We sell build-it-yourself toys to large retail chains, which reopen our prices every year. For next season they want a ladybug robot that a child snaps together and that then walks on its six legs and flaps its wings.

1. Volume is 100,000 kits a year. A kit with its cells, but without the box, may cost us EUR 2.50 at most, and we expect to be asked for less each year.
2. A child of six builds it without tools or glue, from no more than 30 pieces. Like pieces should be interchangeable wherever they can be.
3. The unbuilt kit packs into our flat box, 250 x 200 x 45 mm inside.
4. Built, it stays within 140 mm long, 100 mm wide and 140 mm high at every point of its movement, and weighs no more than 65 g with cells.
5. It walks at 25 mm/s or more on a table top.
6. It runs on three LR44 button cells (11.6 mm across, 5.4 mm high, 4.5 V together), for one hour a set.
7. Children will hold the feet while it runs and turn the legs by hand. Neither may damage the drive.
8. A child leaning on the standing toy with 10 N must not break a leg. Up to half of that may land on one foot.
9. The head can be turned by hand and stays where it is put.
10. It must pass EN 71-1 and EN IEC 62115. The cells sit behind a cover that needs a tool, the cover's screw stays with the cover, and a child can't reach gears or wires.

## Design

**What the numbers ask**

At the 65 g limit the toy weighs 0.64 N. It stands on three feet at a time, two on one side and one on the other, so the single foot carries half. The EUR 2.50 is the harder limit: it pays for one motor, no circuit board and very little bench work. The box decides more than it seems to, because 45 mm is less than the head of a big-headed character.

**One crank for six legs and two wings**

A crank for every leg pair would need three cross shafts and gears between them. I use one shaft with a crank at each end, half a turn apart, and let links do the rest.

The middle leg's hub rides on the crank pin, with a throw of 2.2 mm, so it rises and falls by 4.4 mm. A guide link from the front post steadies its top. The front and rear legs swing on fixed posts 18 mm before and behind the shaft, each pulled by a link from the crank pin to a peg 11.4 mm above its hub. The middle foot reaches 2 to 3 mm lower than the others, which lifts its side and gives two alternating tripods.

A front leg leans between 4 and 28 degrees, so its foot sweeps 27 x (sin 28 - sin 4) = 10.8 mm. Two steps make about 20 mm a turn after some slip.

Wings on their own cam would add pieces. The rear leg's link already rocks by about 15 degrees, so it carries the wing. I make that link 16.7 mm long against 18.4 mm for the others. This sets the rear foot about 4 mm further back, clear of the middle one.

**Fitting the width**

The links run in two layers of 2 mm outside the body, with the legs outside them at 21.8 mm from the middle. The shoes then reach 42 mm and the wings 43 mm to each side.

**From 10,000 rpm to a walk**

25 mm/s at 20 mm a turn needs 75 rpm. A spur train for 100 to 1 takes four stages of about 3.2. A worm on a 20-tooth wheel, then 8 teeth on 40, does it in two, with one compound gear. At 10,000 rpm the crank turns at 100 rpm.

Torque needed at the crank, at 65 g:
- lifting: 0.32 N x 2.2 mm = 0.7 mN m
- pushing, with a friction of 0.5: 0.32 N x 27/11.4 x 2.2 mm = 1.7 mN m

The small flat motor gives 0.1 mN m, which makes 0.1 x 100 x 0.3 = 3 mN m at 30 % efficiency, against 2.4 needed. A stall gives about 7 mN m. The crank's plain bearings, moulded into the shells, see 0.6 N on 4.4 x 2.9 mm, or 0.05 MPa, which is little for acetal. The ABS hubs turn on ABS posts, and their wear is to be tested.

**When a child turns the legs**

The worm's lead angle is under 5 degrees, so the legs can't drive it backward. Something must give before a tooth does. The output gear's hub is therefore split into two sprung jaws that grip the flats of a 2 mm hexagon shaft. I estimate that it clicks round at 15 to 20 mN m, over twice the stall torque. The cranks are keyed to the same hexagon, so a slip leaves the two sides in step.

**Hips that snap on and must carry**

Each hub snaps over a split pin with a 4.6 mm stub, a 3.9 mm neck and barbs. With 5 N from the child and 0.3 N of the toy's weight at a foot, the lever to the slot's root is 38.6 - 19.7 = 18.9 mm, and the slotted stub sees 100 N mm / 6.1 mm3 = 16 MPa. On the body's ABS posts the slot stands upright, its strong way. On the acetal crank it lies along the throw, so it is upright when the pin is low and that foot carries. The slot is 9.2 mm deep; at 7.9 mm, prongs this thick would take about 1.6 times the push to snap a leg on.

**A body shut in the factory**

Loose gears and wires would fail a six-year-old and the safety rules. The drive is a closed body, split level with the crankshaft, so that shaft, motor and switch are laid in from above. Three screws from below close it.

The head stands over the front legs. The motor fills the chest and the cells lie across the abdomen, where they balance the head.

**A head that is too tall for the box**

A closed head is about 48 mm in its smallest direction and won't go in. Two halves lie less than 30 mm deep, pegs included, and the child presses them together round the nose and antennae on four pegs. The body, from the round chest's underside to the neck's tip, is 42 mm high and stands upright in the box. Sprung leaves in the head sit 0.15 mm tight on each side of a groove in the neck; they hold the head on and keep it where it is set.

**Materials and processes**

At 100,000 kits, and 600,000 legs, moulding wins for nearly everything.
- Shells, head, nose, door and legs are ABS. The shells have 1.3 mm walls, to save mass. All six legs are one moulding, parted in its middle plane.
- Links, cranks, worm and output gear are acetal, which slides dry; the compound gear is nylon. The links draw along their eyes.
- Shoes are soft TPE for grip and antennae soft TPU, so that they can't poke.
- Wings are die-cut PET film, cheaper than a thin moulding.
- The crankshaft is cut from drawn hexagon steel, and the cell contacts are stamped bronze.

Motor, slide switch, capacitor, 1.5 x 14 mm gear axle, screws and cells are bought.

**Three leads**

Current runs from the plus contact through the switch and motor to the minus contact, in three 0.8 mm leads. They are soldered on the bench as one harness with a capacitor across the motor's tags. The contacts hook over the bay's ends.

**Order of assembly and service**

In the factory: press the worm on the motor, and gear and cranks on the shaft; lay in harness, crankshaft and compound gear; grease; set in the chest panel; close and screw; load the cells and fit the door.

The child puts on links, legs, shoes and wings, then closes the head and clicks it on. Only the cells are serviced. The door's screw has a waist that keeps it in the door, and a scoop in the bay's wall lets a nail hook the cells out.

**Check against the brief**

1. Cost: not costed. One motor, no board, one leg moulding, moulded bearings and film wings serve it. Quotes for bought parts, mouldings, moulds and bench work must be added up against the EUR 2.50, and the lower prices you expect later, before a mould is ordered.
2. Pieces: met, 25. The legs, shoes, wings, front links and guide links interchange; the wing links are left and right. The force to close the head, estimated at about 40 N, is high for a child of six and is to be tested; if it proves too much, the pegs' 0.16 mm press must come down.
3. Box: met, 42 mm for the tallest piece; side by side, the pieces cover about half of the floor.
4. Size: met, about 123 x 86 x 120 mm over the whole cycle. Mass: met by estimate, 55 g.
5. Speed: 100 rpm x 20 mm = 33 mm/s; slip is to be tested, as is whether the motor keeps the crank above 75 rpm when the cells' voltage drops under load.
6. Run time: 0.12 Ah / 50 mA = 2.4 h on paper. Button cells give less at this current, so the hour is to be tested; if they fall short, a motor that draws less is needed.
7. Held or forced legs: to be tested. Held feet stall the motor at up to 4.5 V x 0.1 A = 0.45 W, so its heating needs a test, as does the clutch's torque. Near the crank's dead centres a pushed leg can't make the clutch slip, and its peg and link take the whole push; their strength must be worked out before release.
8. Leaning: to be tested. The posts see 16 MPa and the shin, beside the hub, about 21 (5.3 N x 10 mm / 2.5 mm3). The crank pin is the weak one: if caught with its slot level, it takes the hub's outer end on the lower prong alone. That is 5.3 N x 16.8 / 6 = 14.8 N at 8.1 mm from the slot's root, or 120 N mm / 1.3 mm3 = 92 MPa, against some 60 at acetal's yield. The prong can bend by only 1 mm before the slot closes and the other prong helps. Its strain is then about 3 x 1.05 x 1 / 8.1^2 = 4.8 %, and acetal yields at some 9 %, so the pin should give without breaking, but this leaves out the notch at the slot's root. The pin stays open: its stub must grow until the stress is below yield, as the slot needs its width for the barbs to pass the hub, and the test must include this crank angle. A 4.2 mm stub, slotted down to the crank's web, would see about 160 MPa, which is why the stub has 4.6 mm; the hubs, link eyes and body posts share its size.
9. Head: the holding friction is to be tested.
10. Safety: the tool-locked door, captive screw and closed body are there; drop and pull tests are to be done.

Two more weak spots remain. A hub with 0.1 mm of play over 6 mm cocks by 1 degree either way, which is about 0.28 mm at the foot. Standing feet give by that much and lifted ones hang by as much, which takes about 0.55 mm from a lift of some 2 mm. The tolerances let the play reach 0.2 mm, which takes 1.1 mm and leaves some 0.9 mm. Hubs that bear over only 3 mm would lose 2.2 mm, and a lifted foot would drag. The output gear's mesh has little overlap once the bearings' play is taken up, so it may be noisy. Its contact ratio is then 1.07, and must be worked out with the mouldings' tolerances too before the moulds are cut.

design.py (build123d, millimetres) builds the pieces and their assembly, and ends with product, the parts list, where each made piece names the folder of its shop programs. Its other words: bodies: what moves as one, the first standing still; joins: how the copies of a body hold; joints: a tree, each at 0 in the pose drawn; holds_by: the pair that keeps a setting, or hand, or load; flexible: thin and springy; loops: pins that close a linkage; couples: gears, screws, belts and cables; cables: drawn only; order: each copy with the way it comes from, and how far; show: about six seconds of the product at work; yearly: how many are made in a year; spec: the ratings, loads, sizes and flows of such a product; turn: leaves its place by turning; lead: screwed in along its way; drives: what moves each axis; tolerances: datums, sizes and fits that matter, by piece. Part 1 of 2:

FILE: design.py
"""Snap-together walking ladybug: one motor drives six legs and two wings through a crank and three links a side."""
import functools
import math

from build123d import *


# The body's origin lies on the crankshaft, in the level seam: x to the robot's left, y to its tail, z up.
SIDES = (1, -1)
wall, rib = 1.3, 1.0
draft, rib_draft, shut_draft = 1.0, 0.6, 3.5
gap = 0.1  # round a piece that is shut in
body_reach, head_reach = 16, 25  # ribs and posts run so far, and are trimmed to the skin

# Leg mechanism
throw, post_y, arm_length = 2.2, 18, 11.4
link_length, wing_link_length = 18.4, 16.7  # the shorter wing link keeps the rear shoe 2.5 clear of the middle one
crank_angle = -38  # of the left crank pin, from the tail upward
boss_x, boss_d = 15.2, 7  # crankshaft bushes
layer, link_t = 2.0, 1.8
web_x, inner_x = 15.4, 17.8
web_w, crank_web_t = 6, inner_x - gap - web_x
outer_x = inner_x + layer
leg_x = outer_x + layer
eye_d, bar_w, play = 6.5, 3.4, 0.2
hub_play, eye_play, journal_play = 0.1, 0.15, 0.15  # on the diameter; a hub cocks by 1 degree, which is 0.28 at the shoe
eye_boss_d, eye_cone_length = 4.8, 0.4  # behind the far eye of guide and wing link, up to the peg's barb

# Snap pins: a stub on which links ride, then a thinner neck behind the barb
barb_h, barb_length = 0.35, 1
hub_pin_d, hub_slot, hub_slot_depth = 3.9, 1, 9.2
hub_stub_d = hub_pin_d + 2 * barb_h
link_pin_d, link_stub_d, peg_barb_h = 3, 3.6, 0.4
peg_slot, peg_root_slot, peg_slot_sink = 1, 1.6, 0.4  # wider in the stub and sunk in the arm, so that a prong bends evenly, by 1.6 %
hub_length, hub_step, hub_recess_d, pin_proud = 6.9, 4.1, 5, 0.2
hub_seat = hub_length + pin_proud - barb_length - gap  # the length that bears
pin_tip_x = leg_x + hub_length + pin_proud
post_collar_d, post_web = 6, 2

# Leg: x outward from its inner face, z from the hub
arm_t, arm_w, fin_t, tooth_r = 1.6, 3.6, 1.4, 0.3
arm_flare, arm_blend, knee_r = 3, 0.8, 2.1  # radii
shin_line = [(2.2, -3.7), (5.5, -3.9), (8.3, -5.1), (11, -7.4), (13.3, -10.7), (15.3, -15), (16.5, -19.5), (16.8, -22)]
shin_widths, shin_depths = (5.2, 2.8), (2, 1.6)  # at the hub, at the ankle
fin_teeth = [((4.5, -3.2), (9.8, -3.3), (13.8, -6)), ((13, -6.9), (15.1, -8.2), (16.5, -10)), ((15.5, -11), (17, -12.5), (18, -14.4))]
ankle_x, sole_z = shin_line[-1][0], -27
tenon_t, tenon_w, tenon_z, tenon_barb, shoe_press = 1.7, 2.9, -25, 0.25, 0.25

# Shoe: rows of height, toe, heel and width
shoe_rows = [(2, -6.5, 2.25, 6), (3, -6.2, 2.25, 5.8), (3.9, -4.9, 2.25, 5.3), (4.9, -3.6, 2.2, 4.7), (6, -2.8, 2.2, 4.2)]
sole_toe, sole_heel, sole_w, sole_t, treads = -7, 2.5, 6.7, 1.2, 6
laces = [(-3.4, 2.9, 2), (-2.4, 3.6, 1.9), (-1.6, 4.4, 1.8), (-1, 5.2, 1.8)]  # middle y and z, radius

# Wing: along its clip, and outward from it
wing_t, wing_rake, wing_lift = 0.4, 5, 2
wing_root, wing_root_w = 5.5, 5.6
wing_hole_at, wing_hole_d, clip_inset = 13.7, 3, 0.3  # a hole and a half one at the root; the clip's corners lie in them and keep the wing straight
wing_inner = [(12, -5.5), (20, -7.1), (35, -6.8), (48, -6.9), (68, -8.9), (93, -13.2)]
wing_outer = [(96.3, -9), (96.3, -3.5), (93, 3.8), (85.4, 10.9), (75, 16.5), (63, 20.4), (51, 22.1), (39, 22), (27.5, 19.7), (17, 15.3), (9.5, 9)]
wing_tip_r, wing_root_r = 2, 0.6  # the point is blunted for a child's hand
finger_t, finger_tip, slit = 1.2, 14.7, 1.0
rest_at, rest_size = 20, (2.6, 2.4, 3)
bed_end, bed_depth, bed_ramp, pad_at, pad_press, hook_drop = 8.6, 2.3, 30, 10.6, 0.15, 0.2  # the ramp, in degrees, lifts the film's edge on to the bed

# Body
chest_y, chest_r, tail_y, belly_z = -16.5, 15.5, 40, -11
abdomen = [(-12, 11.8), (0, 13.6), (11, 14.1), (22, 12.9), (31, 9.8), (37, 5.5)]  # y, radius
panel_w, panel_top, panel_bottom, panel_proud, panel_back = 7.8, 11.8, -6.6, 0.4, -28.3
panel_taper = 3  # degrees, for the moulds to shut off on the window's edges
ear_reach = 1.4  # of the panel, behind the shells
screw_d, screw_length, pilot_d, screw_hole_d = 1.7, 6, 1.35, 1.9
well_d, screw_boss_d, well_floor, spigot = 3.7, 3.8, 1.2, 0.6
shell_screws = [(9.7, -15.5, 4), (-9.7, -15.5, 4), (0, 32.4, 1.4)]  # x, y, top of the lower shell's boss
neck_d, neck_seat_d, neck_seat_z, neck_length = 7, 11, 15.8, 10.4
groove_d, groove_from, groove_to, neck_tip_d, neck_lead = 6, 2.4, 5.3, 5, 2.2  # the head clicks over the neck's cone into this groove

# Head: its origin lies on the neck's axis, under the chin
head_z, head_height, head_front, head_back, head_half_width = 15.4, 48.7, 28.5, 24, 26
head_pole_y, head_skew, cheek = 1, 10, 0.25  # the widest line lies behind the middle, and the cheeks are flat
brow_n, chin_n, side_n = 2.45, 3.3, 2.25  # fullness: 2 is an ellipse
head_flat, head_wall = 0.5, 1.5
head_rib = 0.8  # ribs and posts meet the gloss skin at about 0.7 of its wall
eye_at, eye_turn, eye_depth, eye_apex = (17.5, -9, 24.1), 30, 0.8, 10
eye_curve = [(-12.8, -3.8), (-14, 0), (-12.8, 5.4), (-7.7, 12.2), (0.4, 15.2), (8.6, 12.1), (14.2, 4.3), (15.3, -4.5), (10.8, -12.1), (2.6, -14.9), (-3.5, -13.6), (-6.9, -11.3)]
head_pegs = [(-19.6, 35.8), (17, 32), (16, 16), (-11.5, 6)]  # y, z
peg_d, peg_length, peg_press = 3.2, 2.4, 0.16  # at the socket's mouth; the pegs are crosses, whose two tight edges crush and spring the socket oval
pry_z, pry_size = 15, (1.2, 6)  # a notch in the back of the seam, for a nail or a coin
socket_w, socket_h = 11, 7.4  # the box round the neck
leaf_t, leaf_z, leaf_h, leaf_grip = 1, 3, 2.55, 0.15  # sprung leaves in it, which hold the head on and keep it set
nose_at, nose_size = (0, -19, 11.9), (9.5, 10.3, 5.8)
antenna_d, ball_d = 3.3, 7
foot_w, foot_t, foot_neck_w, foot_drop = 11.6, 3.6, 6, 4.5  # of the antennae, in the crown
right_curl = [(-3.9, -0.5), (-2.4, 5.2), (-1.2, 11.5), (-3.2, 18), (-8.5, 22.6), (-15.5, 24.3), (-21.6, 21.3), (-23.3, 14.8), (-20.4, 8.4), (-15, 5.3), (-10.5, 6.8), (-9.7, 10), (-10.8, 12.4)]
left_curl = [(3.8, -0.5), (3.8, 5), (5.2, 10.7), (9.5, 14.7), (15.5, 15.6), (20.8, 13.6), (22.7, 9.6), (20.4, 5.2), (15.4, 2.8), (11.8, 3.9), (11.1, 6.7), (13, 9)]
antenna_balls = [(-11.9, 13.3), (14.7, 9.7)]

# Drive, 100 to 1
module, pressure_angle, backlash = 0.4, 20, 0.05
gear_teeth, pinion_teeth, wheel_teeth, pinion_shift = 40, 8, 20, 0.5
gear_addendum, pinion_addendum = 1.2, 0.8  # in modules: the long teeth keep a contact ratio of 1.07 with all bearing play taken up
worm_pitch_d, worm_length, worm_press, worm_stop_gap = 4.8, 6.4, 0.05, 0.6
worm_lead = math.pi * module
axle_z = (worm_pitch_d + module * wheel_teeth) / 2
axle_y = -math.sqrt((module * (gear_teeth + pinion_teeth) / 2) ** 2 - axle_z**2)
gear_x, gear_w, gear_rim_d, wheel_w = -6.3, 3, 12, 2.2
jaw_t, jaw_gap, jaw_seat_d, jaw_press = 1.2, 1, 2.25, 0.05  # the output gear's slip clutch
axle_d, axle_length, axle_x = 1.5, 14, -8  # ISO 2338
axle_room = axle_length + 0.6  # between its stops, for the longest pin of that standard
axle_rib_t, axle_rib_w = 1.2, 4
axle_ribs = (axle_x + gap, axle_x + axle_length - gap - axle_rib_t)
shaft_af, shaft_length, corner_press = 2, 32, 0.2  # the hexagon's corners bite into the cranks
journal_d, journal_x, crank_collar_d, crank_collar_x = 4.4, 9.5, 6, 11.6
motor_y, motor_length, motor_d, motor_flats, motor_nose_d, motor_shaft_d, motor_shaft_length = -12, 15, 12, 10, 4, 1, 8  # N20 can
motor_shaft_flat, motor_tag_x, motor_tag_back, saddle_y = 0.8, 3, 14.2, -22.5
worm_y = motor_y + motor_shaft_length - worm_length

# Cells and switch
cell_d, cell_h = 11.6, 5.4  # LR44, IEC 60086
bay_y, bay_z, bay_r, bay_x, bay_wall = 17, -3.8, 6, 9.7, 1.1
scoop_x, scoop_depth = (-0.9, 6.7), 1.5  # in the bay's front wall, across two cells: a nail or the screwdriver passes their middle and hooks them out
bay_front = bay_y - scoop_depth - bay_r - bay_wall
door_t, door_screw_y, door_ear_d, door_ear_h, door_floor = 1.2, 25.8, 5.6, 2.6, 1
tongue_w, tongue_reach = 2 * scoop_x[1] + 0.4, 1.2
door_screw_length, door_thread, door_pitch, waist_d, door_hole_d = 10, 4.2, 0.6, 1.2, 1.4  # captive: its waist stays in the door, and its thread backs into a free bore
door_seat_z = belly_z + door_ear_h - door_floor
contact_t, contact_w, contact_r, contact_z, contact_hook = 0.2, 4.5, 0.4, 4, 1.2
contact_lug_w, contact_lug_h, contact_slit, contact_hole_d, contact_hole_at = 2.2, 3, 0.5, 1.2, 1.9  # the solder lug stands free above the bay
contact_back, contact_fold, contact_leaf, contact_tip = 12.3, 0.25, 6.9, 0.9
contact_flare, contact_preload = 35, 9  # degrees; the preload is 1 mm a leaf, and takes up cells from 5.0 to 5.4 high
switch_x, switch_y, switch_size, switch_lever, switch_travel, switch_pitch = 3.5, 1.5, (8.5, 3.7, 3.5), (2, 1.5, 3), 2, 2.5
floor_z, lead_d = belly_z + wall, 0.8

BASE = (Align.CENTER, Align.CENTER, Align.MIN)
TOP = (Align.CENTER, Align.CENTER, Align.MAX)


def tan(degrees):
    return math.tan(math.radians(degrees))


def polar(radius, degrees):
    return Vector(radius, 0).rotate(Axis.Z, degrees)


def block(x0, x1, y0, y1, tip, root, lean=rib_draft):
    """A rib or pocket that has these sizes at the height tip, and widens toward root."""
    def outline(z, more):
        return Wire.make_polygon([(min(x0, x1) - more, y0 - more, z), (max(x0, x1) + more, y0 - more, z), (max(x0, x1) + more, y1 + more, z), (min(x0, x1) - more, y1 + more, z)])
    return Solid.make_loft([outline(tip, 0), outline(root, abs(root - tip) * tan(lean))], ruled=True)


def boss(tip, way, d, length, lean=rib_draft):
    """A round boss or core pin of diameter d at its tip, which widens along way."""
    plane = Plane(tip, z_dir=way)
    return Solid.make_cone(d / 2, d / 2 + length * tan(lean), length, plane) if lean else Solid.make_cylinder(d / 2, length, plane)


@functools.cache
def snap_pin(d, barb, neck, stub_d, stub, cone):
    """A pin along z that ends at z = 0 in an oval barb, with a ramp each way; pinched along y, the barb passes the bore."""
    with BuildPart() as pin:
        for z, across, along in ((-barb_length, 0, 0), (-0.8, 0, barb), (-0.65, 0, barb), (0, -0.15, -0.1)):
            with BuildSketch(Plane.XY.offset(z)):
                Ellipse(d / 2 + across, d / 2 + along)
        loft(ruled=True)
        with Locations((0, 0, -barb_length)):
            Cylinder(d / 2, neck, align=TOP)
        with Locations((0, 0, -barb_length - neck)):
            Cone(stub_d / 2, d / 2, cone, align=BASE)
            Cylinder(stub_d / 2, stub, align=TOP)
    return pin.part


def hub_pin(root_x):
    """The snap pin under a leg's hub, which begins so far from the robot's middle."""
    return snap_pin(hub_pin_d, barb_h, hub_seat + gap - hub_step, hub_stub_d, leg_x + hub_step - root_x, barb_h)


def pin_split(width, depth, root_width=0, root_length=0):
    """The slot in a snap pin, open along x and round at its root, where it may be wider."""
    with BuildPart() as slot:
        with BuildSketch(Plane.YZ):
            SlotOverall(2 * depth - root_length, width, rotation=90)
            if root_width:
                with Locations((0, root_length / 2 - depth)):
                    SlotOverall(root_length, root_width, rotation=90)
        extrude(amount=eye_d / 2, both=True)
    return slot.part


def gear_outline(teeth, shift=0.0, tip=1.0, mate=1.0):
    """Involute teeth, the first along +x; tip and mate are the addenda of this gear and of the one that it meshes with."""
    pitch = module * teeth / 2
    base, root, top = pitch * math.cos(math.radians(pressure_angle)), pitch + module * (shift - mate - 0.25), pitch + module * (shift + tip)

    def involute(r):
        return math.degrees(math.tan(angle := math.acos(min(base / r, 1))) - angle)

    half = math.degrees((worm_lead / 2 + 2 * module * shift * tan(pressure_angle) - backlash) / (2 * pitch)) + involute(pitch)
    foot = max(base, root)
    flank = [(r, half - involute(r)) for r in (foot + (top - foot) * k * k / 16 for k in range(5))]
    with BuildSketch() as outline:
        with BuildLine():
            for k in range(teeth):
                middle, step = 360 * k / teeth, 360 / teeth
                for side in SIDES:
                    Spline([polar(r, middle + side * a) for r, a in flank])
                    if root < foot:
                        Line(polar(root, middle + side * flank[0][1]), polar(foot, middle + side * flank[0][1]))
                Line([polar(top, middle + side * flank[-1][1]) for side in SIDES])
                Line(polar(root, middle + flank[0][1]), polar(root, middle + step - flank[0][1]))
        make_face()
    return outline.sketch


# ---- Body ----

@functools.cache
def body_form(inset):
    """Chest, abdomen and flat belly, so far inside the skin."""
    skin = Edge.make_spline([Vector(r, y) for y, r in abdomen] + [Vector(0, tail_y)], [Vector(0.2, 1), Vector(-1, 0)])
    points = [skin @ (k / 10) + (skin % (k / 10)).rotate(Axis.Z, 90) * inset for k in range(10)] + [Vector(0, tail_y - inset)]
    with BuildPart() as form:
        with BuildSketch():
            with BuildLine():
                Spline(points, tangents=[skin % 0, skin % 1])
                Polyline(points[-1], (0, points[0].Y), points[0])
            make_face()
        revolve(axis=Axis.Y)
        add(block(-20, 20, -20, 50, belly_z + inset, -20, 0), mode=Mode.SUBTRACT)
        with Locations((0, chest_y, 0)):
            Sphere(chest_r - inset, rotation=(90, 0, 0))
    return form.part


def panel_outline(more):
    """The chest panel from the front, widest at the seam."""
    half, lean = panel_w / 2 + more, tan(panel_taper)
    crown = half - lean * (panel_top - panel_w / 2)
    with BuildSketch() as outline:
        with BuildLine():
            foot, shoulder = Vector(half + lean * panel_bottom, panel_bottom - more), Vector(crown, panel_top + more - crown)
            Polyline(shoulder, (half, 0), foot, (-foot.X, foot.Y), (-half, 0), (-shoulder.X, shoulder.Y))
            ThreePointArc(shoulder, (0, panel_top + more), (-shoulder.X, shoulder.Y))
        make_face()
    return outline.sketch


def panel_prism(more):
    return Solid.extrude(Plane.XZ.offset(-saddle_y + 1) * panel_outline(more).face(), (0, -10, 0))


def seam_notches():
    """What opens both shells along the seam: the chest window and the crankshaft's bores."""
    return [panel_prism(gap), *(boss((side * journal_x, 0, 0), (side, 0, 0), journal_d + journal_play, boss_x + 1 - journal_x, 0) for side in SIDES)]


def post_notches():
    return [boss((side * 11, y, 0), (side, 0, 0), hub_stub_d + gap, 6, 0) for side in SIDES for y in (-post_y, post_y)]


def bare_shell(keep):
    """The skin on one side of the seam, with the bushes of the crankshaft."""
    with BuildPart() as shell:
        add(body_form(0))
        add([boss((side * boss_x, 0, 0), (-side, 0, 0), boss_d, 4, 0) for side in SIDES])
        add(body_form(wall), mode=Mode.SUBTRACT)
        split(bisect_by=Plane.XY, keep=keep)
    return shell.part


def motor_room(more):
    with BuildPart() as room:
        with BuildSketch(Plane.XZ.offset(-motor_y - gap / 2)):
            Circle(motor_d / 2 + more)
            Rectangle(2 * motor_d, motor_flats + 2 * more, mode=Mode.INTERSECT)
        extrude(amount=motor_length + gap)
    return room.part


def stop_rib(root):
    """The cross rib between the motor's end cap and the ears of the chest panel."""
    middle = (motor_y - motor_length + panel_back) / 2
    return block(-12, 12, middle - rib / 2, middle + rib / 2, 0, root)


def door_ear(more):
    """The lug that takes the door's screw, from the belly up."""
    top, half = belly_z + door_ear_h + (more > 0.5) * rib, door_ear_d / 2 + more
    with BuildPart() as ear:
        with BuildSketch(Plane.XY.offset(top)):
            with Locations((0, door_screw_y)):
                Circle(half)
                Rectangle(2 * half, door_screw_y - bay_y - bay_r + 0.6, align=(Align.CENTER, Align.MAX))
        extrude(amount=belly_z - top)
    return ear.part


def bay_outline(y, radius, foot_z, lean):
    """Across the cell bay: round above the cells' middle, and flared toward the belly."""
    foot = radius + (bay_z - foot_z) * tan(lean)
    with BuildSketch() as outline:
        with Locations((y, bay_z)):
            Circle(radius)
        Polygon((y - foot, foot_z), (y + foot, foot_z), (y + radius, bay_z), (y - radius, bay_z), align=None)
    return outline.sketch


def belly_pockets():
    """What opens the lower shell from below: screw wells, cell bay with its scoop, and the door's seat."""
    with BuildPart() as scoop:
        extrude(Plane.YZ * bay_outline(bay_y - scoop_depth, bay_r, bay_z - 9, rib_draft), amount=bay_x, both=True)
        add(block(*scoop_x, 0, bay_y, contact_z, -14), mode=Mode.INTERSECT)
    with BuildPart() as pockets:
        extrude(Plane.YZ * bay_outline(bay_y, bay_r, bay_z - 9, rib_draft), amount=2 * bay_x, both=True)
        add(block(-bay_x, bay_x, 0, 2 * bay_y, contact_z, -14), mode=Mode.INTERSECT)
        add(scoop.part)
        add(door_ear(0.15))
        add(block(-tongue_w / 2 - gap, tongue_w / 2 + gap, bay_front - gap, bay_y, floor_z + door_t + 2 * gap, -14, shut_draft))
        add([boss((x, y, top - spigot - well_floor), (0, 0, -1), well_d, 17, draft) for x, y, top in shell_screws])
        add(boss((0, door_screw_y, door_seat_z + door_screw_length - door_thread - gap), (0, 0, -1), screw_hole_d, door_screw_length - door_thread))
        add(boss((0, door_screw_y, door_seat_z + door_screw_length + 0.6), (0, 0, -1), pilot_d, door_screw_length, 0))
    return pockets.part


@functools.cache
def make_lower_shell():
    length, width, height = switch_size
    with BuildPart() as inside:
        add(stop_rib(-body_reach))
        add(block(-body_reach, body_reach, saddle_y - rib / 2, saddle_y + rib / 2, 0, -body_reach))
        add(block(-3.2, 3.2, motor_y + 0.15, motor_y + 0.15 + rib, 0, -body_reach))
        add(motor_room(gap / 2), mode=Mode.SUBTRACT)
        add(boss((0, motor_y, 0), (0, 1, 0), motor_nose_d + gap, 2, 0), mode=Mode.SUBTRACT)
        add([block(x, x + axle_rib_t, axle_y - axle_rib_w / 2, axle_y + axle_rib_w / 2, axle_z + 0.3, -body_reach) for x in axle_ribs])
        for x, y, top in shell_screws:
            add(boss((x, y, top), (0, 0, -1), screw_boss_d + 2 * rib, 19, draft))
        for y, x in ((-post_y, shell_screws[0][0]), (post_y, bay_x + rib / 2)):  # webs root the hip posts in the screw bosses and in the bay
            add([block(side * x, side * body_reach, y - post_web / 2, y + post_web / 2, hub_stub_d / 2 - 0.35, -12) for side in SIDES])
        stop_y, guide_x = worm_y + worm_length + worm_stop_gap, gear_x + gear_w + 3 * gap
        add(block(-1, 1, stop_y, stop_y + rib, 1.6, belly_z))  # the worm can't leave its shaft
        add(block(guide_x, guide_x + rib, -1.5, 1.5, -gear_rim_d / 2, belly_z))  # with the axle's rib, it keeps the output gear in its place
        add(block(switch_x - width / 2 - rib, switch_x + width / 2 + rib, switch_y - length / 2 - rib, switch_y + length / 2 + rib, floor_z + 2.7, belly_z))
        add(block(switch_x - width / 2 - gap / 2, switch_x + width / 2 + gap / 2, switch_y - length / 2 - gap / 2, switch_y + length / 2 + gap / 2, floor_z, floor_z + 3, draft), mode=Mode.SUBTRACT)
        add(body_form(wall / 2), mode=Mode.INTERSECT)
    reach, end = bay_r + bay_wall, bay_x + bay_wall
    with BuildPart() as hood:  # round the scoop
        extrude(Plane.YZ * bay_outline(bay_y - scoop_depth, reach, belly_z, rib_draft), amount=bay_x, both=True)
        add(block(scoop_x[0] - bay_wall, scoop_x[1] + bay_wall, 0, bay_y - 2, contact_z, belly_z), mode=Mode.INTERSECT)
    with BuildPart() as bay:
        with BuildSketch(Plane.YZ):
            add(bay_outline(bay_y, reach, belly_z, draft))
            with Locations((bay_y, 0)):
                Rectangle(contact_w + 2, 2 * contact_z - 1.6)
        extrude(amount=2 * bay_x, both=True)
        add(block(-end, end, 0, 2 * bay_y, contact_z, belly_z), mode=Mode.INTERSECT)
        add(hood.part)
        for side in SIDES:  # the round crests that the contacts ride on
            with BuildSketch(Plane.XZ.offset(-bay_y)):
                with Locations((side * (bay_x + bay_wall / 2), contact_z - 1)):
                    SlotOverall(2, bay_wall - 0.05, rotation=90)
            extrude(amount=contact_w / 2 + 1, both=True)
        add(door_ear(0.15 + rib))
        add(boss((0, door_screw_y, door_seat_z + door_screw_length + 0.6 + rib), (0, 0, -1), screw_boss_d, door_screw_length, draft))
        add(body_form(wall / 2), mode=Mode.INTERSECT)
    with BuildPart() as skirt:  # where the bay stands out of the belly
        add(block(-end, end, bay_y - reach, bay_y + reach, belly_z, bay_z, draft))
        add(body_form(wall - 0.1), mode=Mode.SUBTRACT)
    with BuildPart() as posts:
        for side in SIDES:
            for y in (-post_y, post_y):
                tip = Plane((side * pin_tip_x, y, 0), x_dir=(0, 0, 1), z_dir=(side, 0, 0))
                add(tip * hub_pin(crank_collar_x))
                if y < 0:  # the guide link runs against this collar
                    add(boss((side * (outer_x - play), y, 0), (-side, 0, 0), post_collar_d, rib, 0))
                add(tip * pin_split(hub_slot, hub_slot_depth), mode=Mode.SUBTRACT)
        extrude(section(body_form(wall - 0.1), Plane.XY, mode=Mode.PRIVATE), amount=hub_stub_d, both=True, mode=Mode.SUBTRACT)
    with BuildPart() as shell:
        add(bare_shell(Keep.BOTTOM))
        add(inside.part)
        add(bay.part)
        add(skirt.part)
        add(posts.part)
        add(seam_notches(), mode=Mode.SUBTRACT)
        add(belly_pockets(), mode=Mode.SUBTRACT)
        for x, y, top in shell_screws:
            with Locations((x, y, top)):
                CounterBoreHole(screw_hole_d / 2, screw_boss_d / 2 + gap, spigot, 3)
        add(contact_windows(), mode=Mode.SUBTRACT)
        with BuildSketch(Plane.YZ):  # open seats of the gear axle
            with Locations((axle_y, axle_z)):
                Circle(seat := axle_d / 2 + gap / 4)
                Polygon(polar(seat, -27), polar(seat, -27) + polar(2, 63), polar(seat, 207) + polar(2, 117), polar(seat, 207), align=None)
        extrude(amount=axle_length, both=True, mode=Mode.SUBTRACT)
        with Locations((switch_x, switch_y, floor_z + 1)):
            Box(switch_lever[1] + 1, switch_lever[0] + switch_travel + 1, wall + 2, align=TOP, mode=Mode.SUBTRACT)
    return shell.part


def contact_windows():
    """Openings in the bay's roof, through which the contacts hang."""
    return [block(side * (bay_x - 2), side * (bay_x + 0.02), bay_y - contact_w / 2 - gap, bay_y + contact_w / 2 + gap, -1, contact_z + 1, 0) for side in SIDES]


@functools.cache
def make_upper_shell():
    with BuildPart() as inside:
        add(stop_rib(body_reach))
        for y in (saddle_y, motor_y - 1.3):
            add(block(-2.5, 2.5, y - rib / 2, y + rib / 2, motor_flats / 2 + gap / 2, body_reach))
        for x, y, top in shell_screws:
            add(boss((x, y, top - spigot), (0, 0, 1), screw_boss_d, 14))
        for x, out in zip(axle_ribs, (-1, 1)):  # caps over the axle, with a stop at each end
            middle, stop = x + axle_rib_t / 2, axle_x + (axle_length + out * axle_room) / 2
            add(block(middle - out * 0.4, stop + out * rib, axle_y - 0.7, axle_y + 0.7, axle_z + axle_d / 2 + gap / 2, body_reach))
            add(block(stop, stop + out * rib, axle_y - 0.7, axle_y + 0.7, axle_z - axle_d / 2, body_reach))
        for side in SIDES:  # props on the switch, beside the worm wheel, and on the contacts' hooks
            y = switch_y + side * (switch_size[0] / 2 - rib / 2)
            add(block(switch_x - 1.2, switch_x + 1.2, y - rib / 2, y + rib / 2, floor_z + switch_size[2] + gap / 2, body_reach))
            y = bay_y + side * (contact_lug_w + contact_slit) / 2
            add(block(side * (bay_x - 0.3), side * 15, y - rib / 2, y + rib / 2, contact_z + contact_t + gap / 2, body_reach))
        add(body_form(wall / 2), mode=Mode.INTERSECT)
    with BuildPart() as neck:
        add(boss((0, chest_y, neck_seat_z), (0, 0, -1), neck_seat_d, 2, 10))
        with BuildSketch(Plane((0, chest_y, neck_seat_z), x_dir=(1, 0, 0), z_dir=(0, -1, 0))):
            land, groove = neck_d / 2, groove_d / 2
            Polygon((0, 0), (land, 0), (land, groove_from - 0.5), (groove, groove_from), (groove, groove_to), (land, groove_to + 0.4),
                    (land, neck_length - neck_lead), (neck_tip_d / 2, neck_length), (0, neck_length), align=None)
        revolve(axis=Axis((0, chest_y, 0), (0, 0, 1)))
        add(body_form(wall - 0.1), mode=Mode.SUBTRACT)
    with BuildPart() as shell:
        add(bare_shell(Keep.TOP))
        add(neck.part)
        add(neck_core(), mode=Mode.SUBTRACT)
        add(inside.part)
        add(seam_notches() + post_notches(), mode=Mode.SUBTRACT)
        add([boss((x, y, top - spigot - 1), (0, 0, 1), pilot_d, screw_length + 1.5, 0) for x, y, top in shell_screws], mode=Mode.SUBTRACT)
    return shell.part


def neck_core():
    return boss((0, chest_y, neck_seat_z + neck_length - wall), (0, 0, -1), groove_d - 2 * wall, neck_length + 3, draft)


@functools.cache
def make_chest_panel():
    with BuildPart() as field:
        add(panel_prism(-0.6))
        with Locations((0, chest_y, 0)):
            Sphere(chest_r + panel_proud - 0.2, mode=Mode.SUBTRACT, rotation=(0, 90, 90))
    with BuildPart() as ears:
        add([block(side * (panel_w / 2 - rib), side * (panel_w / 2 + ear_reach), panel_back - 4, panel_back, -3, 3, 0) for side in SIDES])
        with Locations((0, chest_y, 0)):
            Sphere(chest_r - wall - gap, mode=Mode.INTERSECT)
    with BuildPart() as panel:
        with Locations((0, chest_y, 0)):
            Sphere(chest_r + panel_proud)
            Sphere(chest_r + panel_proud - 1.4, mode=Mode.SUBTRACT)
        with BuildPart(mode=Mode.ADD):  # two fins behind its edges carry the ears
            add([block(side * (panel_w / 2 - rib - 0.6), side * panel_w, panel_back - 4, panel_back, -10, 10, 0) for side in SIDES])
            with Locations((0, chest_y, 0)):
                Sphere(chest_r - 0.3, mode=Mode.INTERSECT)
        add(panel_prism(0), mode=Mode.INTERSECT)
        add(field.part, mode=Mode.SUBTRACT)
        add(ears.part)
    return panel.part


@functools.cache
def make_cell_door():
    with BuildPart() as door:
        with BuildSketch(Plane.XY.offset(belly_z)):
            with Locations((0, bay_y)):
                RectangleRounded(2 * bay_x, 2 * bay_r - gap, 0.6)
        extrude(amount=door_t)
        add(door_ear(0))
        with BuildSketch(Plane.YZ):  # the tongue covers the scoop and steps up, to lie on the shell's floor
            low, high, tip, root = floor_z + gap / 2, floor_z + gap / 2 + door_t, bay_front - tongue_reach, bay_y - bay_r + 0.7
            Polygon((bay_front + 0.8, belly_z), (root, belly_z), (root, belly_z + door_t), (bay_front + 2.2, belly_z + door_t), (bay_front + 2.2, high),
                    (tip + 0.4, high), (tip, high - 0.4), (tip, low), (bay_front + 0.3, low), align=None)
        extrude(amount=tongue_w / 2, both=True)
        with Locations(Plane((0, door_screw_y, belly_z), z_dir=(0, 0, -1))):
            CounterBoreHole(door_hole_d / 2, well_d / 2, door_ear_h - door_floor, door_ear_h)
    return door.part


# ---- Head ----

@functools.cache
def head_form(inset):
    """The whole head, so far inside its skin: level sections, each an egg with its point toward the face."""
    def full(t, n):
        return (1 - abs(t) ** n) ** (1 / n)

    sections = []
    for k in range(23):
        t = math.sin(math.radians(-82 + 166 * k / 22))
        front = head_pole_y - (head_front - inset) * full(t, brow_n if t > 0 else chin_n)
        back = head_pole_y + (head_back - inset) * full(t, 2)
        swell, z = full(t, side_n), head_height / 2 + (head_height / 2 - inset) * t
        turns = [(math.sin(a), math.cos(a)) for a in (math.radians(270 + 18 * i) for i in range(20))]
        points = [Vector((head_half_width - 1.1 * inset) * swell * s * (1 - cheek * c * c), (front + back + (back - front) * c) / 2 + head_skew * swell * s * s, z) for s, c in turns]
        sections.append(Wire([Edge.make_spline(points, periodic=True, parameters=list(range(21)))]))
    return Solid.make_loft(sections)


def eye_cone(size):
    """The eye's bevelled outline, straight at its lower front, as a cone that points into the head."""
    plane = Plane(eye_at, x_dir=polar(1, 90 - eye_turn), z_dir=polar(1, -eye_turn))

    def outline(height):
        points = [Vector(u, v) * size * (1 + height / eye_apex) + Vector(0, 0, height) for u, v in eye_curve]
        return plane * Wire([Edge.make_spline(points), Edge.make_line(points[-1], points[0])])
    return Solid.make_loft([outline(-6), outline(3)], ruled=True)


def nose_form(more, past=0, roll=90):
    """Half an ellipsoid that looks along -y, and runs so many degrees past its rim."""
    half = Solid.make_sphere(1, Plane.XZ.rotated((0, roll, 0)), angle1=-past)
    return half.transform_geometry(Matrix([[(size + more) * (i == k) for k in range(3)] + [0] for i, size in enumerate(nose_size)]))


def head_notches():
    """What opens each half along the seam: the seats of nose, antennae and neck, and the pry notch."""
    seam, (pry_w, pry_h) = Plane.YZ.location, pry_size
    foot = seam * block(-foot_t / 2 - gap, foot_t / 2 + gap, head_height + 1 - foot_drop, head_height + 1, foot_w / 2 + gap, -1, shut_draft)
    pry = seam * block(head_back - 3.2, head_back + 2, pry_z - pry_h / 2, pry_z + pry_h / 2, pry_w / 2, -1, shut_draft)
    return [Pos(nose_at) * nose_form(1.5 * gap, 4, 180), foot, boss((0, 0, -1), (0, 0, 1), neck_d + play, 4, 0), pry]


def head_rib_at(y0, y1, z0, z1, lean=rib_draft):
    """A rib of these sizes at the seam, which runs sideways to the skin."""
    return Plane.YZ.location * block(y0, y1, z0, z1, 0, head_reach, lean)


def bare_head_half(sockets):
    """A half toward +x: with cross-shaped posts, or with sockets."""
    with BuildPart() as eye:
        add(eye_cone(1))
        add(head_form(eye_depth), mode=Mode.SUBTRACT)
    with BuildPart() as eye_backing:
        add(eye_cone(1.2))
        add(head_form(eye_depth + head_wall), mode=Mode.SUBTRACT)
    with BuildPart() as room:
        add(head_form(head_wall))
        add(eye_backing.part, mode=Mode.SUBTRACT)
    with BuildPart() as ribs:
        ledge = head_height - foot_drop - gap
        add(head_rib_at(-socket_w / 2 - head_rib, socket_w / 2 + head_rib, -1, socket_h + head_rib))  # a box round the neck, whose lid bears on it
        add(head_rib_at(-socket_w / 2, socket_w / 2, -2, socket_h, -rib_draft), mode=Mode.SUBTRACT)
        add(boss((0, 0, socket_h - 1), (0, 0, 1), neck_d + play, 3, 0), mode=Mode.SUBTRACT)
        leaf_y = groove_d / 2 - leaf_grip + leaf_t / 2
        add([head_rib_at(side * leaf_y - leaf_t / 2, side * leaf_y + leaf_t / 2, leaf_z, leaf_z + leaf_h) for side in SIDES])
        add(head_rib_at(-4, 4, ledge - head_rib, ledge))  # holds the foot of the antennae
        add(head_rib_at(nose_at[1] + 2 * gap, nose_at[1] + 2 * gap + head_rib, nose_at[2] - 12, nose_at[2] + 7))  # behind the nose
        with Locations((0, 0, ledge)):
            Box(foot_neck_w + 2 * gap, foot_t + 2 * gap, 4, mode=Mode.SUBTRACT)
        for y, z in head_pegs:
            if sockets:
                add(boss((0, y, z), (1, 0, 0), peg_d + 2 * head_rib, head_reach))
                add(boss((0, y, z), (1, 0, 0), peg_d, head_reach, -rib_draft), mode=Mode.SUBTRACT)
            else:
                long, short = peg_d / 2 + 2 * gap, head_rib / 2
                add([head_rib_at(y - a, y + a, z - b, z + b) for a, b in ((long, short), (short, long))])
        add(head_form(eye_depth + 0.25), mode=Mode.INTERSECT)
    with BuildPart() as half:
        add(head_form(0))
        add(eye.part, mode=Mode.SUBTRACT)
        add(room.part, mode=Mode.SUBTRACT)
        split(bisect_by=Plane.YZ)
        add(head_notches(), mode=Mode.SUBTRACT)
        add(ribs.part)
        split(bisect_by=Plane.XY.offset(head_flat).rotated((0, -draft, 0)))
    return half.part


def head_peg():
    """Along z: a cross with a lead-in. One blade ends in square edges and grips; the other only guides."""
    with BuildPart() as peg:
        with BuildSketch():
            Rectangle(2 * peg_d, head_rib)
            Rectangle(head_rib, peg_d - play)
            RegularPolygon((peg_d + peg_press) / 2, 4, mode=Mode.INTERSECT)
        extrude(amount=peg_length)
        Cone(peg_d / 2 - 0.4 + peg_length * tan(30), peg_d / 2 - 0.4, peg_length, align=BASE, rotation=(0, 0, 45), mode=Mode.INTERSECT)
    return peg.part


@functools.cache
def make_left_head_half():
    with BuildPart() as half:
        add(bare_head_half(sockets=False))
        add([Plane((0, y, z), x_dir=(0, 1, 0), z_dir=(-1, 0, 0)) * head_peg() for y, z in head_pegs])
    return half.part


@functools.cache
def make_right_head_half():
    with BuildPart() as half:
        add(bare_head_half(sockets=True).mirror(Plane.YZ))
    return half.part


@functools.cache
def make_nose():
    with BuildPart() as nose:
        add(nose_form(0))
        add(nose_form(-wall, 4), mode=Mode.SUBTRACT)
    return nose.part


@functools.cache
def make_antennae():
    with BuildPart() as antennae:
        with BuildSketch():  # the foot fills the slot in the crown
            end, belly = Vector(foot_w / 2, foot_t / 2), foot_t / 2 + foot_w / 2 * tan(shut_draft)
            Polygon(end, (0, belly), (-end.X, end.Y), -end, (0, -belly), (end.X, -end.Y), align=None)
        extrude(amount=-foot_drop)
        with BuildSketch(Plane.XZ):  # its waist and barb
            with Locations((0, -foot_drop - 1)):
                Rectangle(foot_neck_w, 2)
            with Locations((0, -foot_drop - head_rib - 4 * gap)):
                Rectangle(foot_w - 2, 1.5, align=(Align.CENTER, Align.MAX))
        extrude(amount=foot_t / 2, both=True)
        for curl, (x, z) in zip((right_curl, left_curl), antenna_balls):
            with BuildLine(Plane.XZ) as path:
                Spline(curl)
            with BuildSketch(Plane(path.line @ 0, x_dir=(0, 1, 0), z_dir=path.line % 0)):
                Circle(antenna_d / 2)
            sweep(path=path.line)
            with Locations((x, 0, z)):
                Sphere(ball_d / 2, rotation=(90, 0, 0))
    return antennae.part


# ---- Legs, links and wings ----

def shin_section(t):
    """Across the shin, so far from hub to ankle: drafted both ways from the leg's middle plane, with round edges."""
    half, thick = (ankle / 2 + (root - ankle) / 2 * (1 - t) ** power for (root, ankle), power in ((shin_widths, 1.3), (shin_depths, 2)))
    thin = thick - half * tan(draft)
    with BuildSketch() as section:
        Polygon((0, thick), (-half, thin), (-half, -thin), (0, -thick), (half, -thin), (half, thin), align=None)
        fillet([v for v in section.vertices() if abs(v.X) > 0.1], 0.4)
    return section.face()


@functools.cache
def make_leg():
    spine = Edge.make_spline([Vector(x, 0, z) for x, z in shin_line], [Vector(1, 0, 0), Vector(0, 0, -1)])
    knee_x, knee_z = shin_line[0][0] + gap, shin_line[0][1]
    knee_t, knee_w = shin_depths[0] + gap, shin_widths[0] + gap
    with BuildPart() as blend:  # between the arm's face and the hub
        with BuildSketch():
            with Locations((arm_t, eye_d / 2)):
                Rectangle(2 * arm_blend, 2 * arm_blend)
            with Locations((arm_t + arm_blend, eye_d / 2 + arm_blend)):
                Circle(arm_blend + 0.02, mode=Mode.SUBTRACT)
        revolve(axis=Axis.X)
        add(block(arm_t / 2, hub_length, 0.45 - arm_w / 2, arm_w / 2 - 0.45, eye_d / 2 - 0.5, arm_length, 0), mode=Mode.INTERSECT)
    with BuildPart() as knee:  # where the arm turns into the shin
        with BuildSketch(Plane.XZ) as corner:
            Polygon((0, 0), (0, knee_z - knee_t / 2), (knee_x, knee_z - knee_t / 2), (knee_x, knee_z + knee_t / 2), (arm_t, knee_z + knee_t / 2), (arm_t, 0), align=None)
            fillet(corner.vertices().group_by(Axis.X)[0].sort_by(Axis.Y)[0], knee_r)
        extrude(amount=knee_w / 2, both=True)
        fillet(knee.edges().filter_by(lambda e: abs(e.center().Y) > 1 and e.center().Z < -1 and (e.center().X < 0.1 or e.center().Z < knee_z)), 0.35)
    with BuildPart() as leg:
        with BuildSketch(Plane.YZ) as arm:  # upper arm, flared into the hub
            with Locations((0, arm_length / 2)):
                SlotCenterToCenter(arm_length, arm_w, rotation=90)
            Circle(eye_d / 2 - gap)
            fillet([v for v in arm.vertices() if abs(abs(v.X) - arm_w / 2) < 0.01 and 0 < v.Y < eye_d], arm_flare)
        extrude(amount=arm_t)
        fillet(leg.edges().group_by(Axis.X)[-1], 0.4)
        add(knee.part)
        add(boss((0, 0, 0), (1, 0, 0), eye_d, hub_length, 0))
        fillet(leg.edges().group_by(Axis.X)[-1], 0.3)
        add(blend.part)
        add(Solid.make_loft([Plane(spine @ t, x_dir=(0, 1, 0), z_dir=spine % t) * shin_section(t).outer_wire() for t in (k / 12 for k in range(13))]))
        add(block(1, hub_length - 0.4, -1.8, 1.8, -2.4, shin_line[0][1], 0))
        with BuildSketch(Plane.XZ.offset(fin_t / 2)) as fin:  # saw-toothed fin
            with BuildLine():
                for tooth, (next_root, *_) in zip(fin_teeth, fin_teeth[1:] + [[(15.8, -16)]]):
                    ThreePointArc(tooth)
                    Line(tooth[-1], next_root)
                Polyline(next_root, *shin_line[5:0:-1], fin_teeth[0][0])
            make_face()
            fillet([fin.vertices().sort_by_distance(tooth[-1])[0] for tooth in fin_teeth], tooth_r)
        extrude(amount=-fin_t)
        with BuildSketch(Plane.XY.offset(shin_line[-1][1] + 0.3)):  # tenon for the shoe
            with Locations((ankle_x, 0)):
                RectangleRounded(tenon_t, tenon_w, 0.4)
        extrude(amount=tenon_z - shin_line[-1][1] - 0.3)
        chamfer(leg.edges().group_by(Axis.Z)[0], 0.3)
        with BuildSketch(Plane.XZ):  # its barbs bite into the soft shoe
            with Locations((ankle_x, tenon_z + 0.6)):
                Trapezoid(tenon_t + 2 * tenon_barb, 1.2, 75, rotation=180, align=(Align.CENTER, Align.MAX))
        extrude(amount=tenon_w / 2 - 0.5, both=True)
        peg_reach = leg_x - inner_x + play + barb_length
        peg = Plane((-peg_reach, 0, arm_length), x_dir=(0, 1, 0), z_dir=(-1, 0, 0))
        add(peg * snap_pin(link_pin_d, peg_barb_h, layer + play + gap, link_stub_d, layer, play))
        add(peg * pin_split(peg_slot, peg_reach + peg_slot_sink, peg_root_slot, layer + peg_slot_sink + 2 * gap), mode=Mode.SUBTRACT)
        add(hub_bore(), mode=Mode.SUBTRACT)
    return leg.part


def hub_bore():
    """The hub's bore: on the stub, down a cone that leads the barb in, on the neck, and the recess for the barb."""
    stub, neck = (hub_stub_d + hub_play) / 2, (hub_pin_d + hub_play) / 2
    with BuildPart() as bore:
        with BuildSketch():
            Polygon((0, 0), (0, stub), (hub_step + gap, stub), (hub_step + gap + barb_h, neck), (hub_seat, neck), (hub_seat, hub_recess_d / 2), (hub_length, hub_recess_d / 2), (hub_length, 0), align=None)
        revolve(axis=Axis.X)
    return bore.part


def shoe_outline(toe, heel, width):
    return Wire([Edge.make_spline([Vector(width / 2 * x, toe + (heel - toe) * y) for x, y in ((0, 1), (-0.72, 0.92), (-0.92, 0.68), (-1, 0.36), (-0.74, 0.1), (0, 0), (0.74, 0.1), (1, 0.36), (0.92, 0.68), (0.72, 0.92))], periodic=True, parameters=list(range(11)))])


@functools.cache
def make_shoe():
    collar = shoe_rows[-1][0]
    with BuildPart() as shoe:
        extrude(Face(shoe_outline(sole_toe, sole_heel, sole_w)), amount=sole_t, dir=(0, 0, 1))
        extrude(Face(shoe_outline(sole_toe + 0.25, sole_heel - 0.15, sole_w - 0.35)), amount=shoe_rows[0][0], dir=(0, 0, 1))  # welt
        add(Solid.make_loft([Pos(0, 0, z) * shoe_outline(*sizes) for z, *sizes in shoe_rows]))
        with BuildSketch(Plane.XZ.offset(shoe_rows[-1][1] * -1 - 1.3)):  # tongue
            with Locations((0, collar - 0.4)):
                RectangleRounded(3.2, 3.4, 1.2)
        extrude(amount=1.1)
        for y, z, r in laces:
            with Locations((0, y, z)):
                Torus(r, 0.35, major_angle=180, rotation=(-20, 0, 180), align=None)
        with Locations(*[(0, sole_toe + (sole_heel - sole_toe) * (k + 1) / treads, 0) for k in range(treads)]):
            Box(2 * sole_w, 0.6, 0.6, rotation=(45, 0, 0), mode=Mode.SUBTRACT)
        with BuildSketch(Plane.XY.offset(tenon_z - sole_z)):  # socket, tight on the leg's tenon
            RectangleRounded(tenon_t - shoe_press, tenon_w - shoe_press, 0.3)
        extrude(amount=collar, mode=Mode.SUBTRACT)
    return shoe.part


def link_outline(length):
    with BuildSketch() as outline:
        with Locations((length / 2, 0)):
            Rectangle(length, bar_w)
        with Locations((0, 0), (length, 0)):
            Circle(eye_d / 2)
        fillet([v for v in outline.vertices() if abs(abs(v.Y) - bar_w / 2) < 0.01], 3)
    return outline.sketch


@functools.cache
def plain_link(length, bossed):
    """The near eye rides on a hub's pin, the far one on a leg's peg; it won't go on the other way round.
    A link of the outer layer rides on the peg's stub, and has a boss toward -z that reaches the barb."""
    stub, neck = (link_stub_d + eye_play) / 2, (link_pin_d + eye_play) / 2
    with BuildPart() as link:
        extrude(link_outline(length), amount=link_t / 2, both=True)
        fillet(link.edges().filter_by(lambda e: abs(e.center().Z) > 0.1), 0.4)
        Hole((hub_stub_d + eye_play) / 2)
        chamfer(link.edges(Select.LAST).filter_by(GeomType.CIRCLE), 0.15)
        if bossed:
            with Locations((length, 0, -link_t / 2)):
                Cylinder(eye_boss_d / 2, layer, align=TOP)
                Cylinder(stub, link_t, align=BASE, mode=Mode.SUBTRACT)
                Cone(neck, stub, eye_cone_length, align=TOP, mode=Mode.SUBTRACT)
        with Locations((length, 0)):  # the barb catches on its square edge
            Hole(neck)
    return link.part


def make_front_link():
    return plain_link(link_length, False)


def make_guide_link():
    return plain_link(link_length, True)


wing_seat = Pos(0, wing_lift) * Rot(0, 0, wing_rake)  # on the wing link: x along the wing, y off its underside


@functools.cache
def make_left_wing_link():
    stop, hook, pad = wing_root + wing_hole_d / 2 - clip_inset, wing_hole_at - wing_hole_d / 2 + clip_inset, wing_t - pad_press
    with BuildPart() as link:
        add(plain_link(wing_link_length, True))
        with BuildSketch(Plane(wing_seat)):  # bed and sprung finger: a pad presses the film between bed and rest, and a hook lies in the wing's hole
            with BuildLine():
                Polyline((2, -0.3), (2.6, -1.2), (bed_end, -bed_depth), (bed_end + bed_depth / tan(bed_ramp), -bed_depth), (bed_end, 0), (stop, 0), (stop, slit),
                         (pad_at - 0.6, slit), (pad_at, pad), (pad_at + 0.5, pad), (pad_at + 1.1, slit - 0.3), (hook, slit - 0.3), (hook, -hook_drop), (hook + 0.6, -hook_drop),
                         (finger_tip, slit - 0.2), (finger_tip, slit + finger_t), (4.4, slit + finger_t), close=True)
            make_face()
        extrude(amount=link_t / 2 - 0.1, both=True)
        with BuildSketch(Plane(wing_seat)):  # rest beyond the rear eye
            with Locations((rest_at, 0)):
                RectangleRounded(*rest_size[:2], 0.4, align=(Align.CENTER, Align.MAX))
        extrude(amount=rest_size[2] / 2, both=True)
    return link.part


@functools.cache
def make_right_wing_link():
    with BuildPart() as link:
        add(make_left_wing_link().mirror(Plane.XY))
    return link.part


def wing_outline():
    with BuildSketch() as outline:
        with BuildLine():
            inner, outer = (wing_root, -wing_root_w / 2), (wing_root, wing_root_w / 2)
            Spline(inner, *wing_inner)
            Spline(wing_inner[-1], *wing_outer, outer)
            Line(inner, outer)
        make_face()
        fillet(outline.vertices().sort_by(Axis.X)[-1], wing_tip_r)
        fillet(outline.vertices().group_by(Axis.X)[0], wing_root_r)
        with Locations((wing_root, 0), (wing_hole_at, 0)):
            Circle(wing_hole_d / 2, mode=Mode.SUBTRACT)
    return outline.sketch


@functools.cache
def make_wing():
    with BuildPart() as wing:
        extrude(wing_outline(), amount=wing_t / 2, both=True)
    return wing.part


# ---- Drive ----

def hex_hole(depth):
    """From z = 0 up, with a lead-in: the flats key the crankshaft, the corners grip it."""
    with BuildPart() as hole:
        with BuildSketch():
            shaft = RegularPolygon(shaft_af / 2 + 0.01, 6, major_radius=False)
            Circle(shaft.radius - 0.01 - corner_press / 2, mode=Mode.INTERSECT)
        extrude(amount=depth)
        Cone(shaft_af / 2 + 0.35, shaft_af / 2 - 0.2, 0.55, align=BASE)
    return hole.part


@functools.cache
def make_crank():
    """z is the distance from the robot's middle; the pin stands toward +x."""
    with BuildPart() as crank:
        with BuildSketch(Plane.XY.offset(web_x)):
            with Locations((throw / 2, 0)):
                SlotCenterToCenter(throw, web_w)
        extrude(amount=crank_web_t)
        with Locations((0, 0, journal_x)):
            Cylinder(journal_d / 2, web_x - journal_x, align=BASE)
        chamfer(crank.edges().group_by(Axis.Z)[0], 0.3)
        with Locations((0, 0, crank_collar_x)):  # a collar inside the shells keeps the crank on its shaft
            Cylinder(crank_collar_d / 2, rib, align=TOP)
        add(Pos(throw, 0, pin_tip_x) * hub_pin(web_x + crank_web_t))
        add(Pos(throw, 0, pin_tip_x) * pin_split(hub_slot, hub_slot_depth), mode=Mode.SUBTRACT)
        add(Pos(0, 0, journal_x) * hex_hole(shaft_length / 2 - journal_x), mode=Mode.SUBTRACT)
    return crank.part


@functools.cache
def make_crankshaft():
    with BuildPart() as shaft:
        with BuildSketch():
            RegularPolygon(shaft_af / 2, 6, major_radius=False)
        extrude(amount=shaft_length / 2, both=True)
    return shaft.part


@functools.cache
def make_output_gear():
    """Its split hub stands on sprung spokes and grips two flats of the crankshaft: forced legs make it click round at 15 to 20 mN m, over twice the stall torque."""
    with BuildPart() as gear:
        with BuildSketch() as web:
            add(gear_outline(gear_teeth, -pinion_shift, gear_addendum, pinion_addendum))
            Circle(gear_rim_d / 2, mode=Mode.SUBTRACT)
            Rectangle(gear_rim_d + 1, jaw_gap + 2 * jaw_t)
            Circle(shaft_af / 2 + jaw_t)
            fillet([v for v in web.vertices() if abs(abs(v.Y) - jaw_gap / 2 - jaw_t) < 0.01 and abs(v.X) < gear_rim_d / 2], 0.6)
            SlotOverall(gear_rim_d, jaw_gap, mode=Mode.SUBTRACT)
        extrude(amount=gear_w)
        with BuildSketch():
            Circle(jaw_seat_d / 2)
            Rectangle(jaw_seat_d, shaft_af - 2 * jaw_press, mode=Mode.INTERSECT)
        extrude(amount=gear_w, mode=Mode.SUBTRACT)
        with Locations((0, 0, gear_w)):  # lead-in
            Cone(shaft_af / 2 - 0.15, shaft_af / 2 + 0.3, 0.45, align=TOP, mode=Mode.SUBTRACT)
    return gear.part

@functools.cache
def make_compound_gear():
    start, end = axle_ribs[0] + axle_rib_t + play, axle_ribs[1] - play
    with BuildPart() as gear:
        extrude(gear_outline(wheel_teeth), amount=wheel_w / 2, both=True)
        extrude(gear_outline(pinion_teeth, pinion_shift, pinion_addendum, gear_addendum), amount=start)
        Cylinder(axle_d / 2 + rib, end, align=BASE)
        Hole(axle_d / 2 + gap / 2)
    return gear.part


def shaft_end(less):
    """The flatted end of the N20 motor's shaft, or the bore that takes it; the flat looks along +y."""
    with BuildPart() as end:
        Cylinder((motor_shaft_d - less) / 2, worm_length, align=BASE)
        split(bisect_by=Plane.ZX.offset(motor_shaft_flat - (motor_shaft_d + less) / 2), keep=Keep.BOTTOM)
    return end.part


@functools.cache
def make_worm():  # left-handed; walking pulls it off the motor with 0.35 N at most, against its press fit and a stop in the shell
    tip, root = worm_pitch_d / 2 + module, worm_pitch_d / 2 - 1.25 * module

    def half_groove(r):
        return worm_lead / 4 + backlash / 2 + (r - worm_pitch_d / 2) * tan(pressure_angle)

    with BuildPart() as groove:
        with BuildLine() as path:
            Helix(worm_lead, worm_lead, worm_pitch_d / 2, lefthand=True)
        with BuildSketch(Plane.XZ):
            Polygon((root, -half_groove(root)), (tip + 0.1, -half_groove(tip + 0.1)), (tip + 0.1, half_groove(tip + 0.1)), (root, half_groove(root)), align=None)
        sweep(path=path.line, is_frenet=True)
    with BuildPart() as worm:
        Cylinder(tip, worm_length, align=BASE, rotation=(0, 0, 45))
        for k in range(-1, math.ceil(worm_length / worm_lead) + 1):
            add(Pos(0, 0, k * worm_lead) * groove.part, mode=Mode.SUBTRACT)
        add(shaft_end(worm_press), mode=Mode.SUBTRACT)
    return worm.part


# ---- Electrics and standard parts ----

fold_x = bay_x - 2 * (contact_r + contact_t) - contact_fold
contact_lean = math.degrees(math.asin((fold_x - 1.5 * cell_h) / contact_leaf))
contact_legs = [contact_hook, bay_wall - 2 * contact_r, contact_back, contact_fold, contact_leaf, contact_tip]  # the straights, from the hook on
contact_bends = [90, 90, -90, contact_lean - 90, -contact_flare]


@functools.cache
def make_contact():
    """It hooks over the bay's end wall, and its solder lug stands beside the hook. Its back lies on the wall, and folds up into a leaf that presses the cells toward -x."""
    with BuildPart() as contact:
        with BuildSketch(Plane.XZ):
            with BuildLine() as face:
                line = Line((bay_wall, -contact_r - contact_hook), (bay_wall, -contact_r))
                for angle, length in zip(contact_bends, contact_legs[1:]):
                    arc = JernArc(line @ 1, line % 1, contact_r + (angle < 0) * contact_t, angle)
                    line = PolarLine(arc @ 1, length, direction=arc % 1)
            add(Face(Wire(face.edges()).offset_2d(contact_t, side=Side.RIGHT, closed=True)))
        extrude(amount=contact_w / 2, both=True)
        edge, root = -contact_w / 2, -contact_r - contact_slit
        add(block(-1, 2, edge - 1, edge + contact_lug_w + contact_slit, root, 1, 0), mode=Mode.SUBTRACT)
        add(block(bay_wall / 2, 2, edge - 1, edge + contact_lug_w + contact_slit, root - contact_hook, 1, 0), mode=Mode.SUBTRACT)
        add(block(-contact_t, 0, edge, edge + contact_lug_w, root, contact_lug_h, 0))
        add(boss((-0.5, edge + contact_lug_w / 2, contact_hole_at), (1, 0, 0), contact_hole_d, 1, 0), mode=Mode.SUBTRACT)
    return contact.part


@functools.cache
def make_cell():
    with BuildPart() as cell:
        Cylinder(cell_d / 2, cell_h - 0.4, align=BASE)
        fillet(cell.edges().filter_by(GeomType.CIRCLE), 0.4)
        Cylinder(4.4, cell_h, align=BASE)  # the minus pole
    return cell.part


@functools.cache
def make_motor_can():
    """The shaft points along +z from the front face; the tags stand on the flat toward +y."""
    with BuildPart() as can:
        with BuildSketch():
            Circle(motor_d / 2)
            Rectangle(motor_d, motor_flats, mode=Mode.INTERSECT)
        extrude(amount=-motor_length)
        fillet(can.edges().group_by(Axis.Z)[-1], 0.4)
        with Locations((0, 0, -motor_length - 0.6)):
            Cylinder(motor_nose_d / 2, motor_length + 1.8, align=BASE)
        with Locations(*[(side * motor_tag_x, motor_flats / 2 + 0.5, -motor_tag_back) for side in SIDES]):
            Box(0.25, 3, 1.2)
        with Locations((0, 0, 1.2)):
            Hole(motor_shaft_d / 2 + 0.03, motor_length)
    return can.part


@functools.cache
def make_motor_shaft():
    with BuildPart() as shaft:
        with Locations((0, 0, motor_shaft_length - worm_length)):
            Cylinder(motor_shaft_d / 2, motor_length, align=TOP)
            add(shaft_end(0))
        chamfer(shaft.edges().group_by(Axis.Z)[-1], 0.1)
    return shaft.part


@functools.cache
def make_capacitor():
    with BuildPart() as capacitor:
        Cylinder(1.5, 1.4)
        fillet(capacitor.edges().filter_by(GeomType.CIRCLE), 0.5)
        Cylinder(0.2, 2 * motor_tag_x - 0.25, rotation=(0, 90, 0))
    return capacitor.part


@functools.cache
def make_switch_body():
    length, width, height = switch_size
    with BuildPart() as body:
        Box(length - 0.4, width - 0.4, height, align=BASE)
        with Locations((0, 0, 0.8)):
            Box(length, width, height - 0.8, align=BASE)
        with Locations((0, 0, height)):
            Box(switch_lever[0] + switch_travel + 0.2, switch_lever[1] + 0.2, 2, mode=Mode.SUBTRACT)
        with Locations(*[(switch_pitch * k, 0, -1.2) for k in (-1, 0, 1)]):
            Box(0.6, 0.4, 4)
    return body.part


@functools.cache
def make_switch_lever():
    with BuildPart() as lever:
        with Locations((-switch_travel / 2, 0, switch_size[2] - 0.95)):
            Box(switch_lever[0], switch_lever[1], switch_lever[2] + 0.95, align=BASE)
    return lever.part


@functools.cache
def make_axle():
    with BuildPart() as axle:
        Cylinder(axle_d / 2, axle_length, align=BASE)
        chamfer(axle.edges().filter_by(GeomType.CIRCLE), 0.2)
    return axle.part


def pan_head_screw(shank):
    """shank: the outline from the point up to the head."""
    with BuildPart() as screw:
        with BuildSketch(Plane.XZ):
            Polygon(*shank, (1.6, 0), (1.6, 0.8), (1.1, 1.4), (0, 1.4), align=None)
        revolve(axis=Axis.Z)
        with Locations((0, 0, 1.4)):
            Box(1.7, 0.4, 1.6, mode=Mode.SUBTRACT)
            Box(0.4, 1.7, 1.6, mode=Mode.SUBTRACT)
    return screw.part


@functools.cache
def make_screw():
    return pan_head_screw([(0, -screw_length), (0.15, -screw_length), (screw_d / 2, 1.36 - screw_length), (screw_d / 2, 0)])


@functools.cache
def make_door_screw():
    tip, shoulder = -door_screw_length, door_thread - door_screw_length
    return pan_head_screw([(0, tip), (waist_d / 2, tip), (screw_d / 2, tip + 0.5), (screw_d / 2, shoulder), (waist_d / 2, shoulder), (waist_d / 2, 0)])



def apex(a, from_a, b, from_b):
    """The upper point that lies so far from a and from b."""
    span = (b - a).length
    along = (from_a**2 - from_b**2 + span**2) / (2 * span)
    way = (b - a) / span
    return a + way * along + way.rotate(Axis.Z, 90) * math.copysign(math.sqrt(from_a**2 - along**2), way.X)


def heading(a, b):
    return math.degrees(math.atan2(b.Y - a.Y, b.X - a.X))


LEGS = ("front", "middle", "rear")
front_post, rear_post = Vector(-post_y, 0), Vector(post_y, 0)
crank_turn = {1: crank_angle, -1: crank_angle + 180}
hub, peg = {}, {}
for side in SIDES:
    pin = polar(throw, crank_turn[side])
    for name, own, other, length in zip(LEGS, (front_post, pin, rear_post), (pin, front_post, pin), (link_length, link_length, wing_link_length)):
        hub[side, name], peg[side, name] = own, apex(own, arm_length, other, length)
swing = {key: heading(hub[key], peg[key]) - 90 for key in hub}
ride = -min((hub[key] + Vector(y, sole_z).rotate(Axis.Z, swing[key])).Y for key in hub for y in (sole_toe, sole_heel))  # the lowest shoe is on the floor
body_at = Pos(0, 0, ride)
head_at = body_at * Pos(0, chest_y, head_z)
motor_at = body_at * Plane((0, motor_y, 0), x_dir=(-1, 0, 0), z_dir=(0, 1, 0)).location
switch_at = body_at * Plane((switch_x, switch_y, floor_z + switch_size[2]), x_dir=(0, 1, 0), z_dir=(0, 0, -1)).location

mesh_line = math.degrees(math.atan2(axle_z, axle_y))
compound_turn = mesh_line + 180 - (crank_angle - mesh_line) * gear_teeth / pinion_teeth + 180 / pinion_teeth
worm_turn = 360 * (axle_y - worm_y + math.radians(compound_turn - 270) * module * wheel_teeth / 2) / worm_lead
rotor_at = body_at * Plane.ZX.location * Rot(0, 0, worm_turn)


def across(x, point, turn=0.0, way=1):
    """A place on an axis that runs across the robot: z along it, x turned up from the tail."""
    direction = polar(1, turn)
    return body_at * Plane((x, point.X, point.Y), x_dir=(0, direction.X, direction.Y), z_dir=(way, 0, 0)).location


def leg_at(side, name):
    return body_at * Pos(side * leg_x, hub[side, name].X, hub[side, name].Y) * Rot(swing[side, name], 0, 0)


def link_at(side, x, start, end, way=1):
    return across(side * (x + link_t / 2), start, heading(start, end), way)


def wing_link_at(side):
    return link_at(side, outer_x, hub[side, "middle"], peg[side, "rear"])
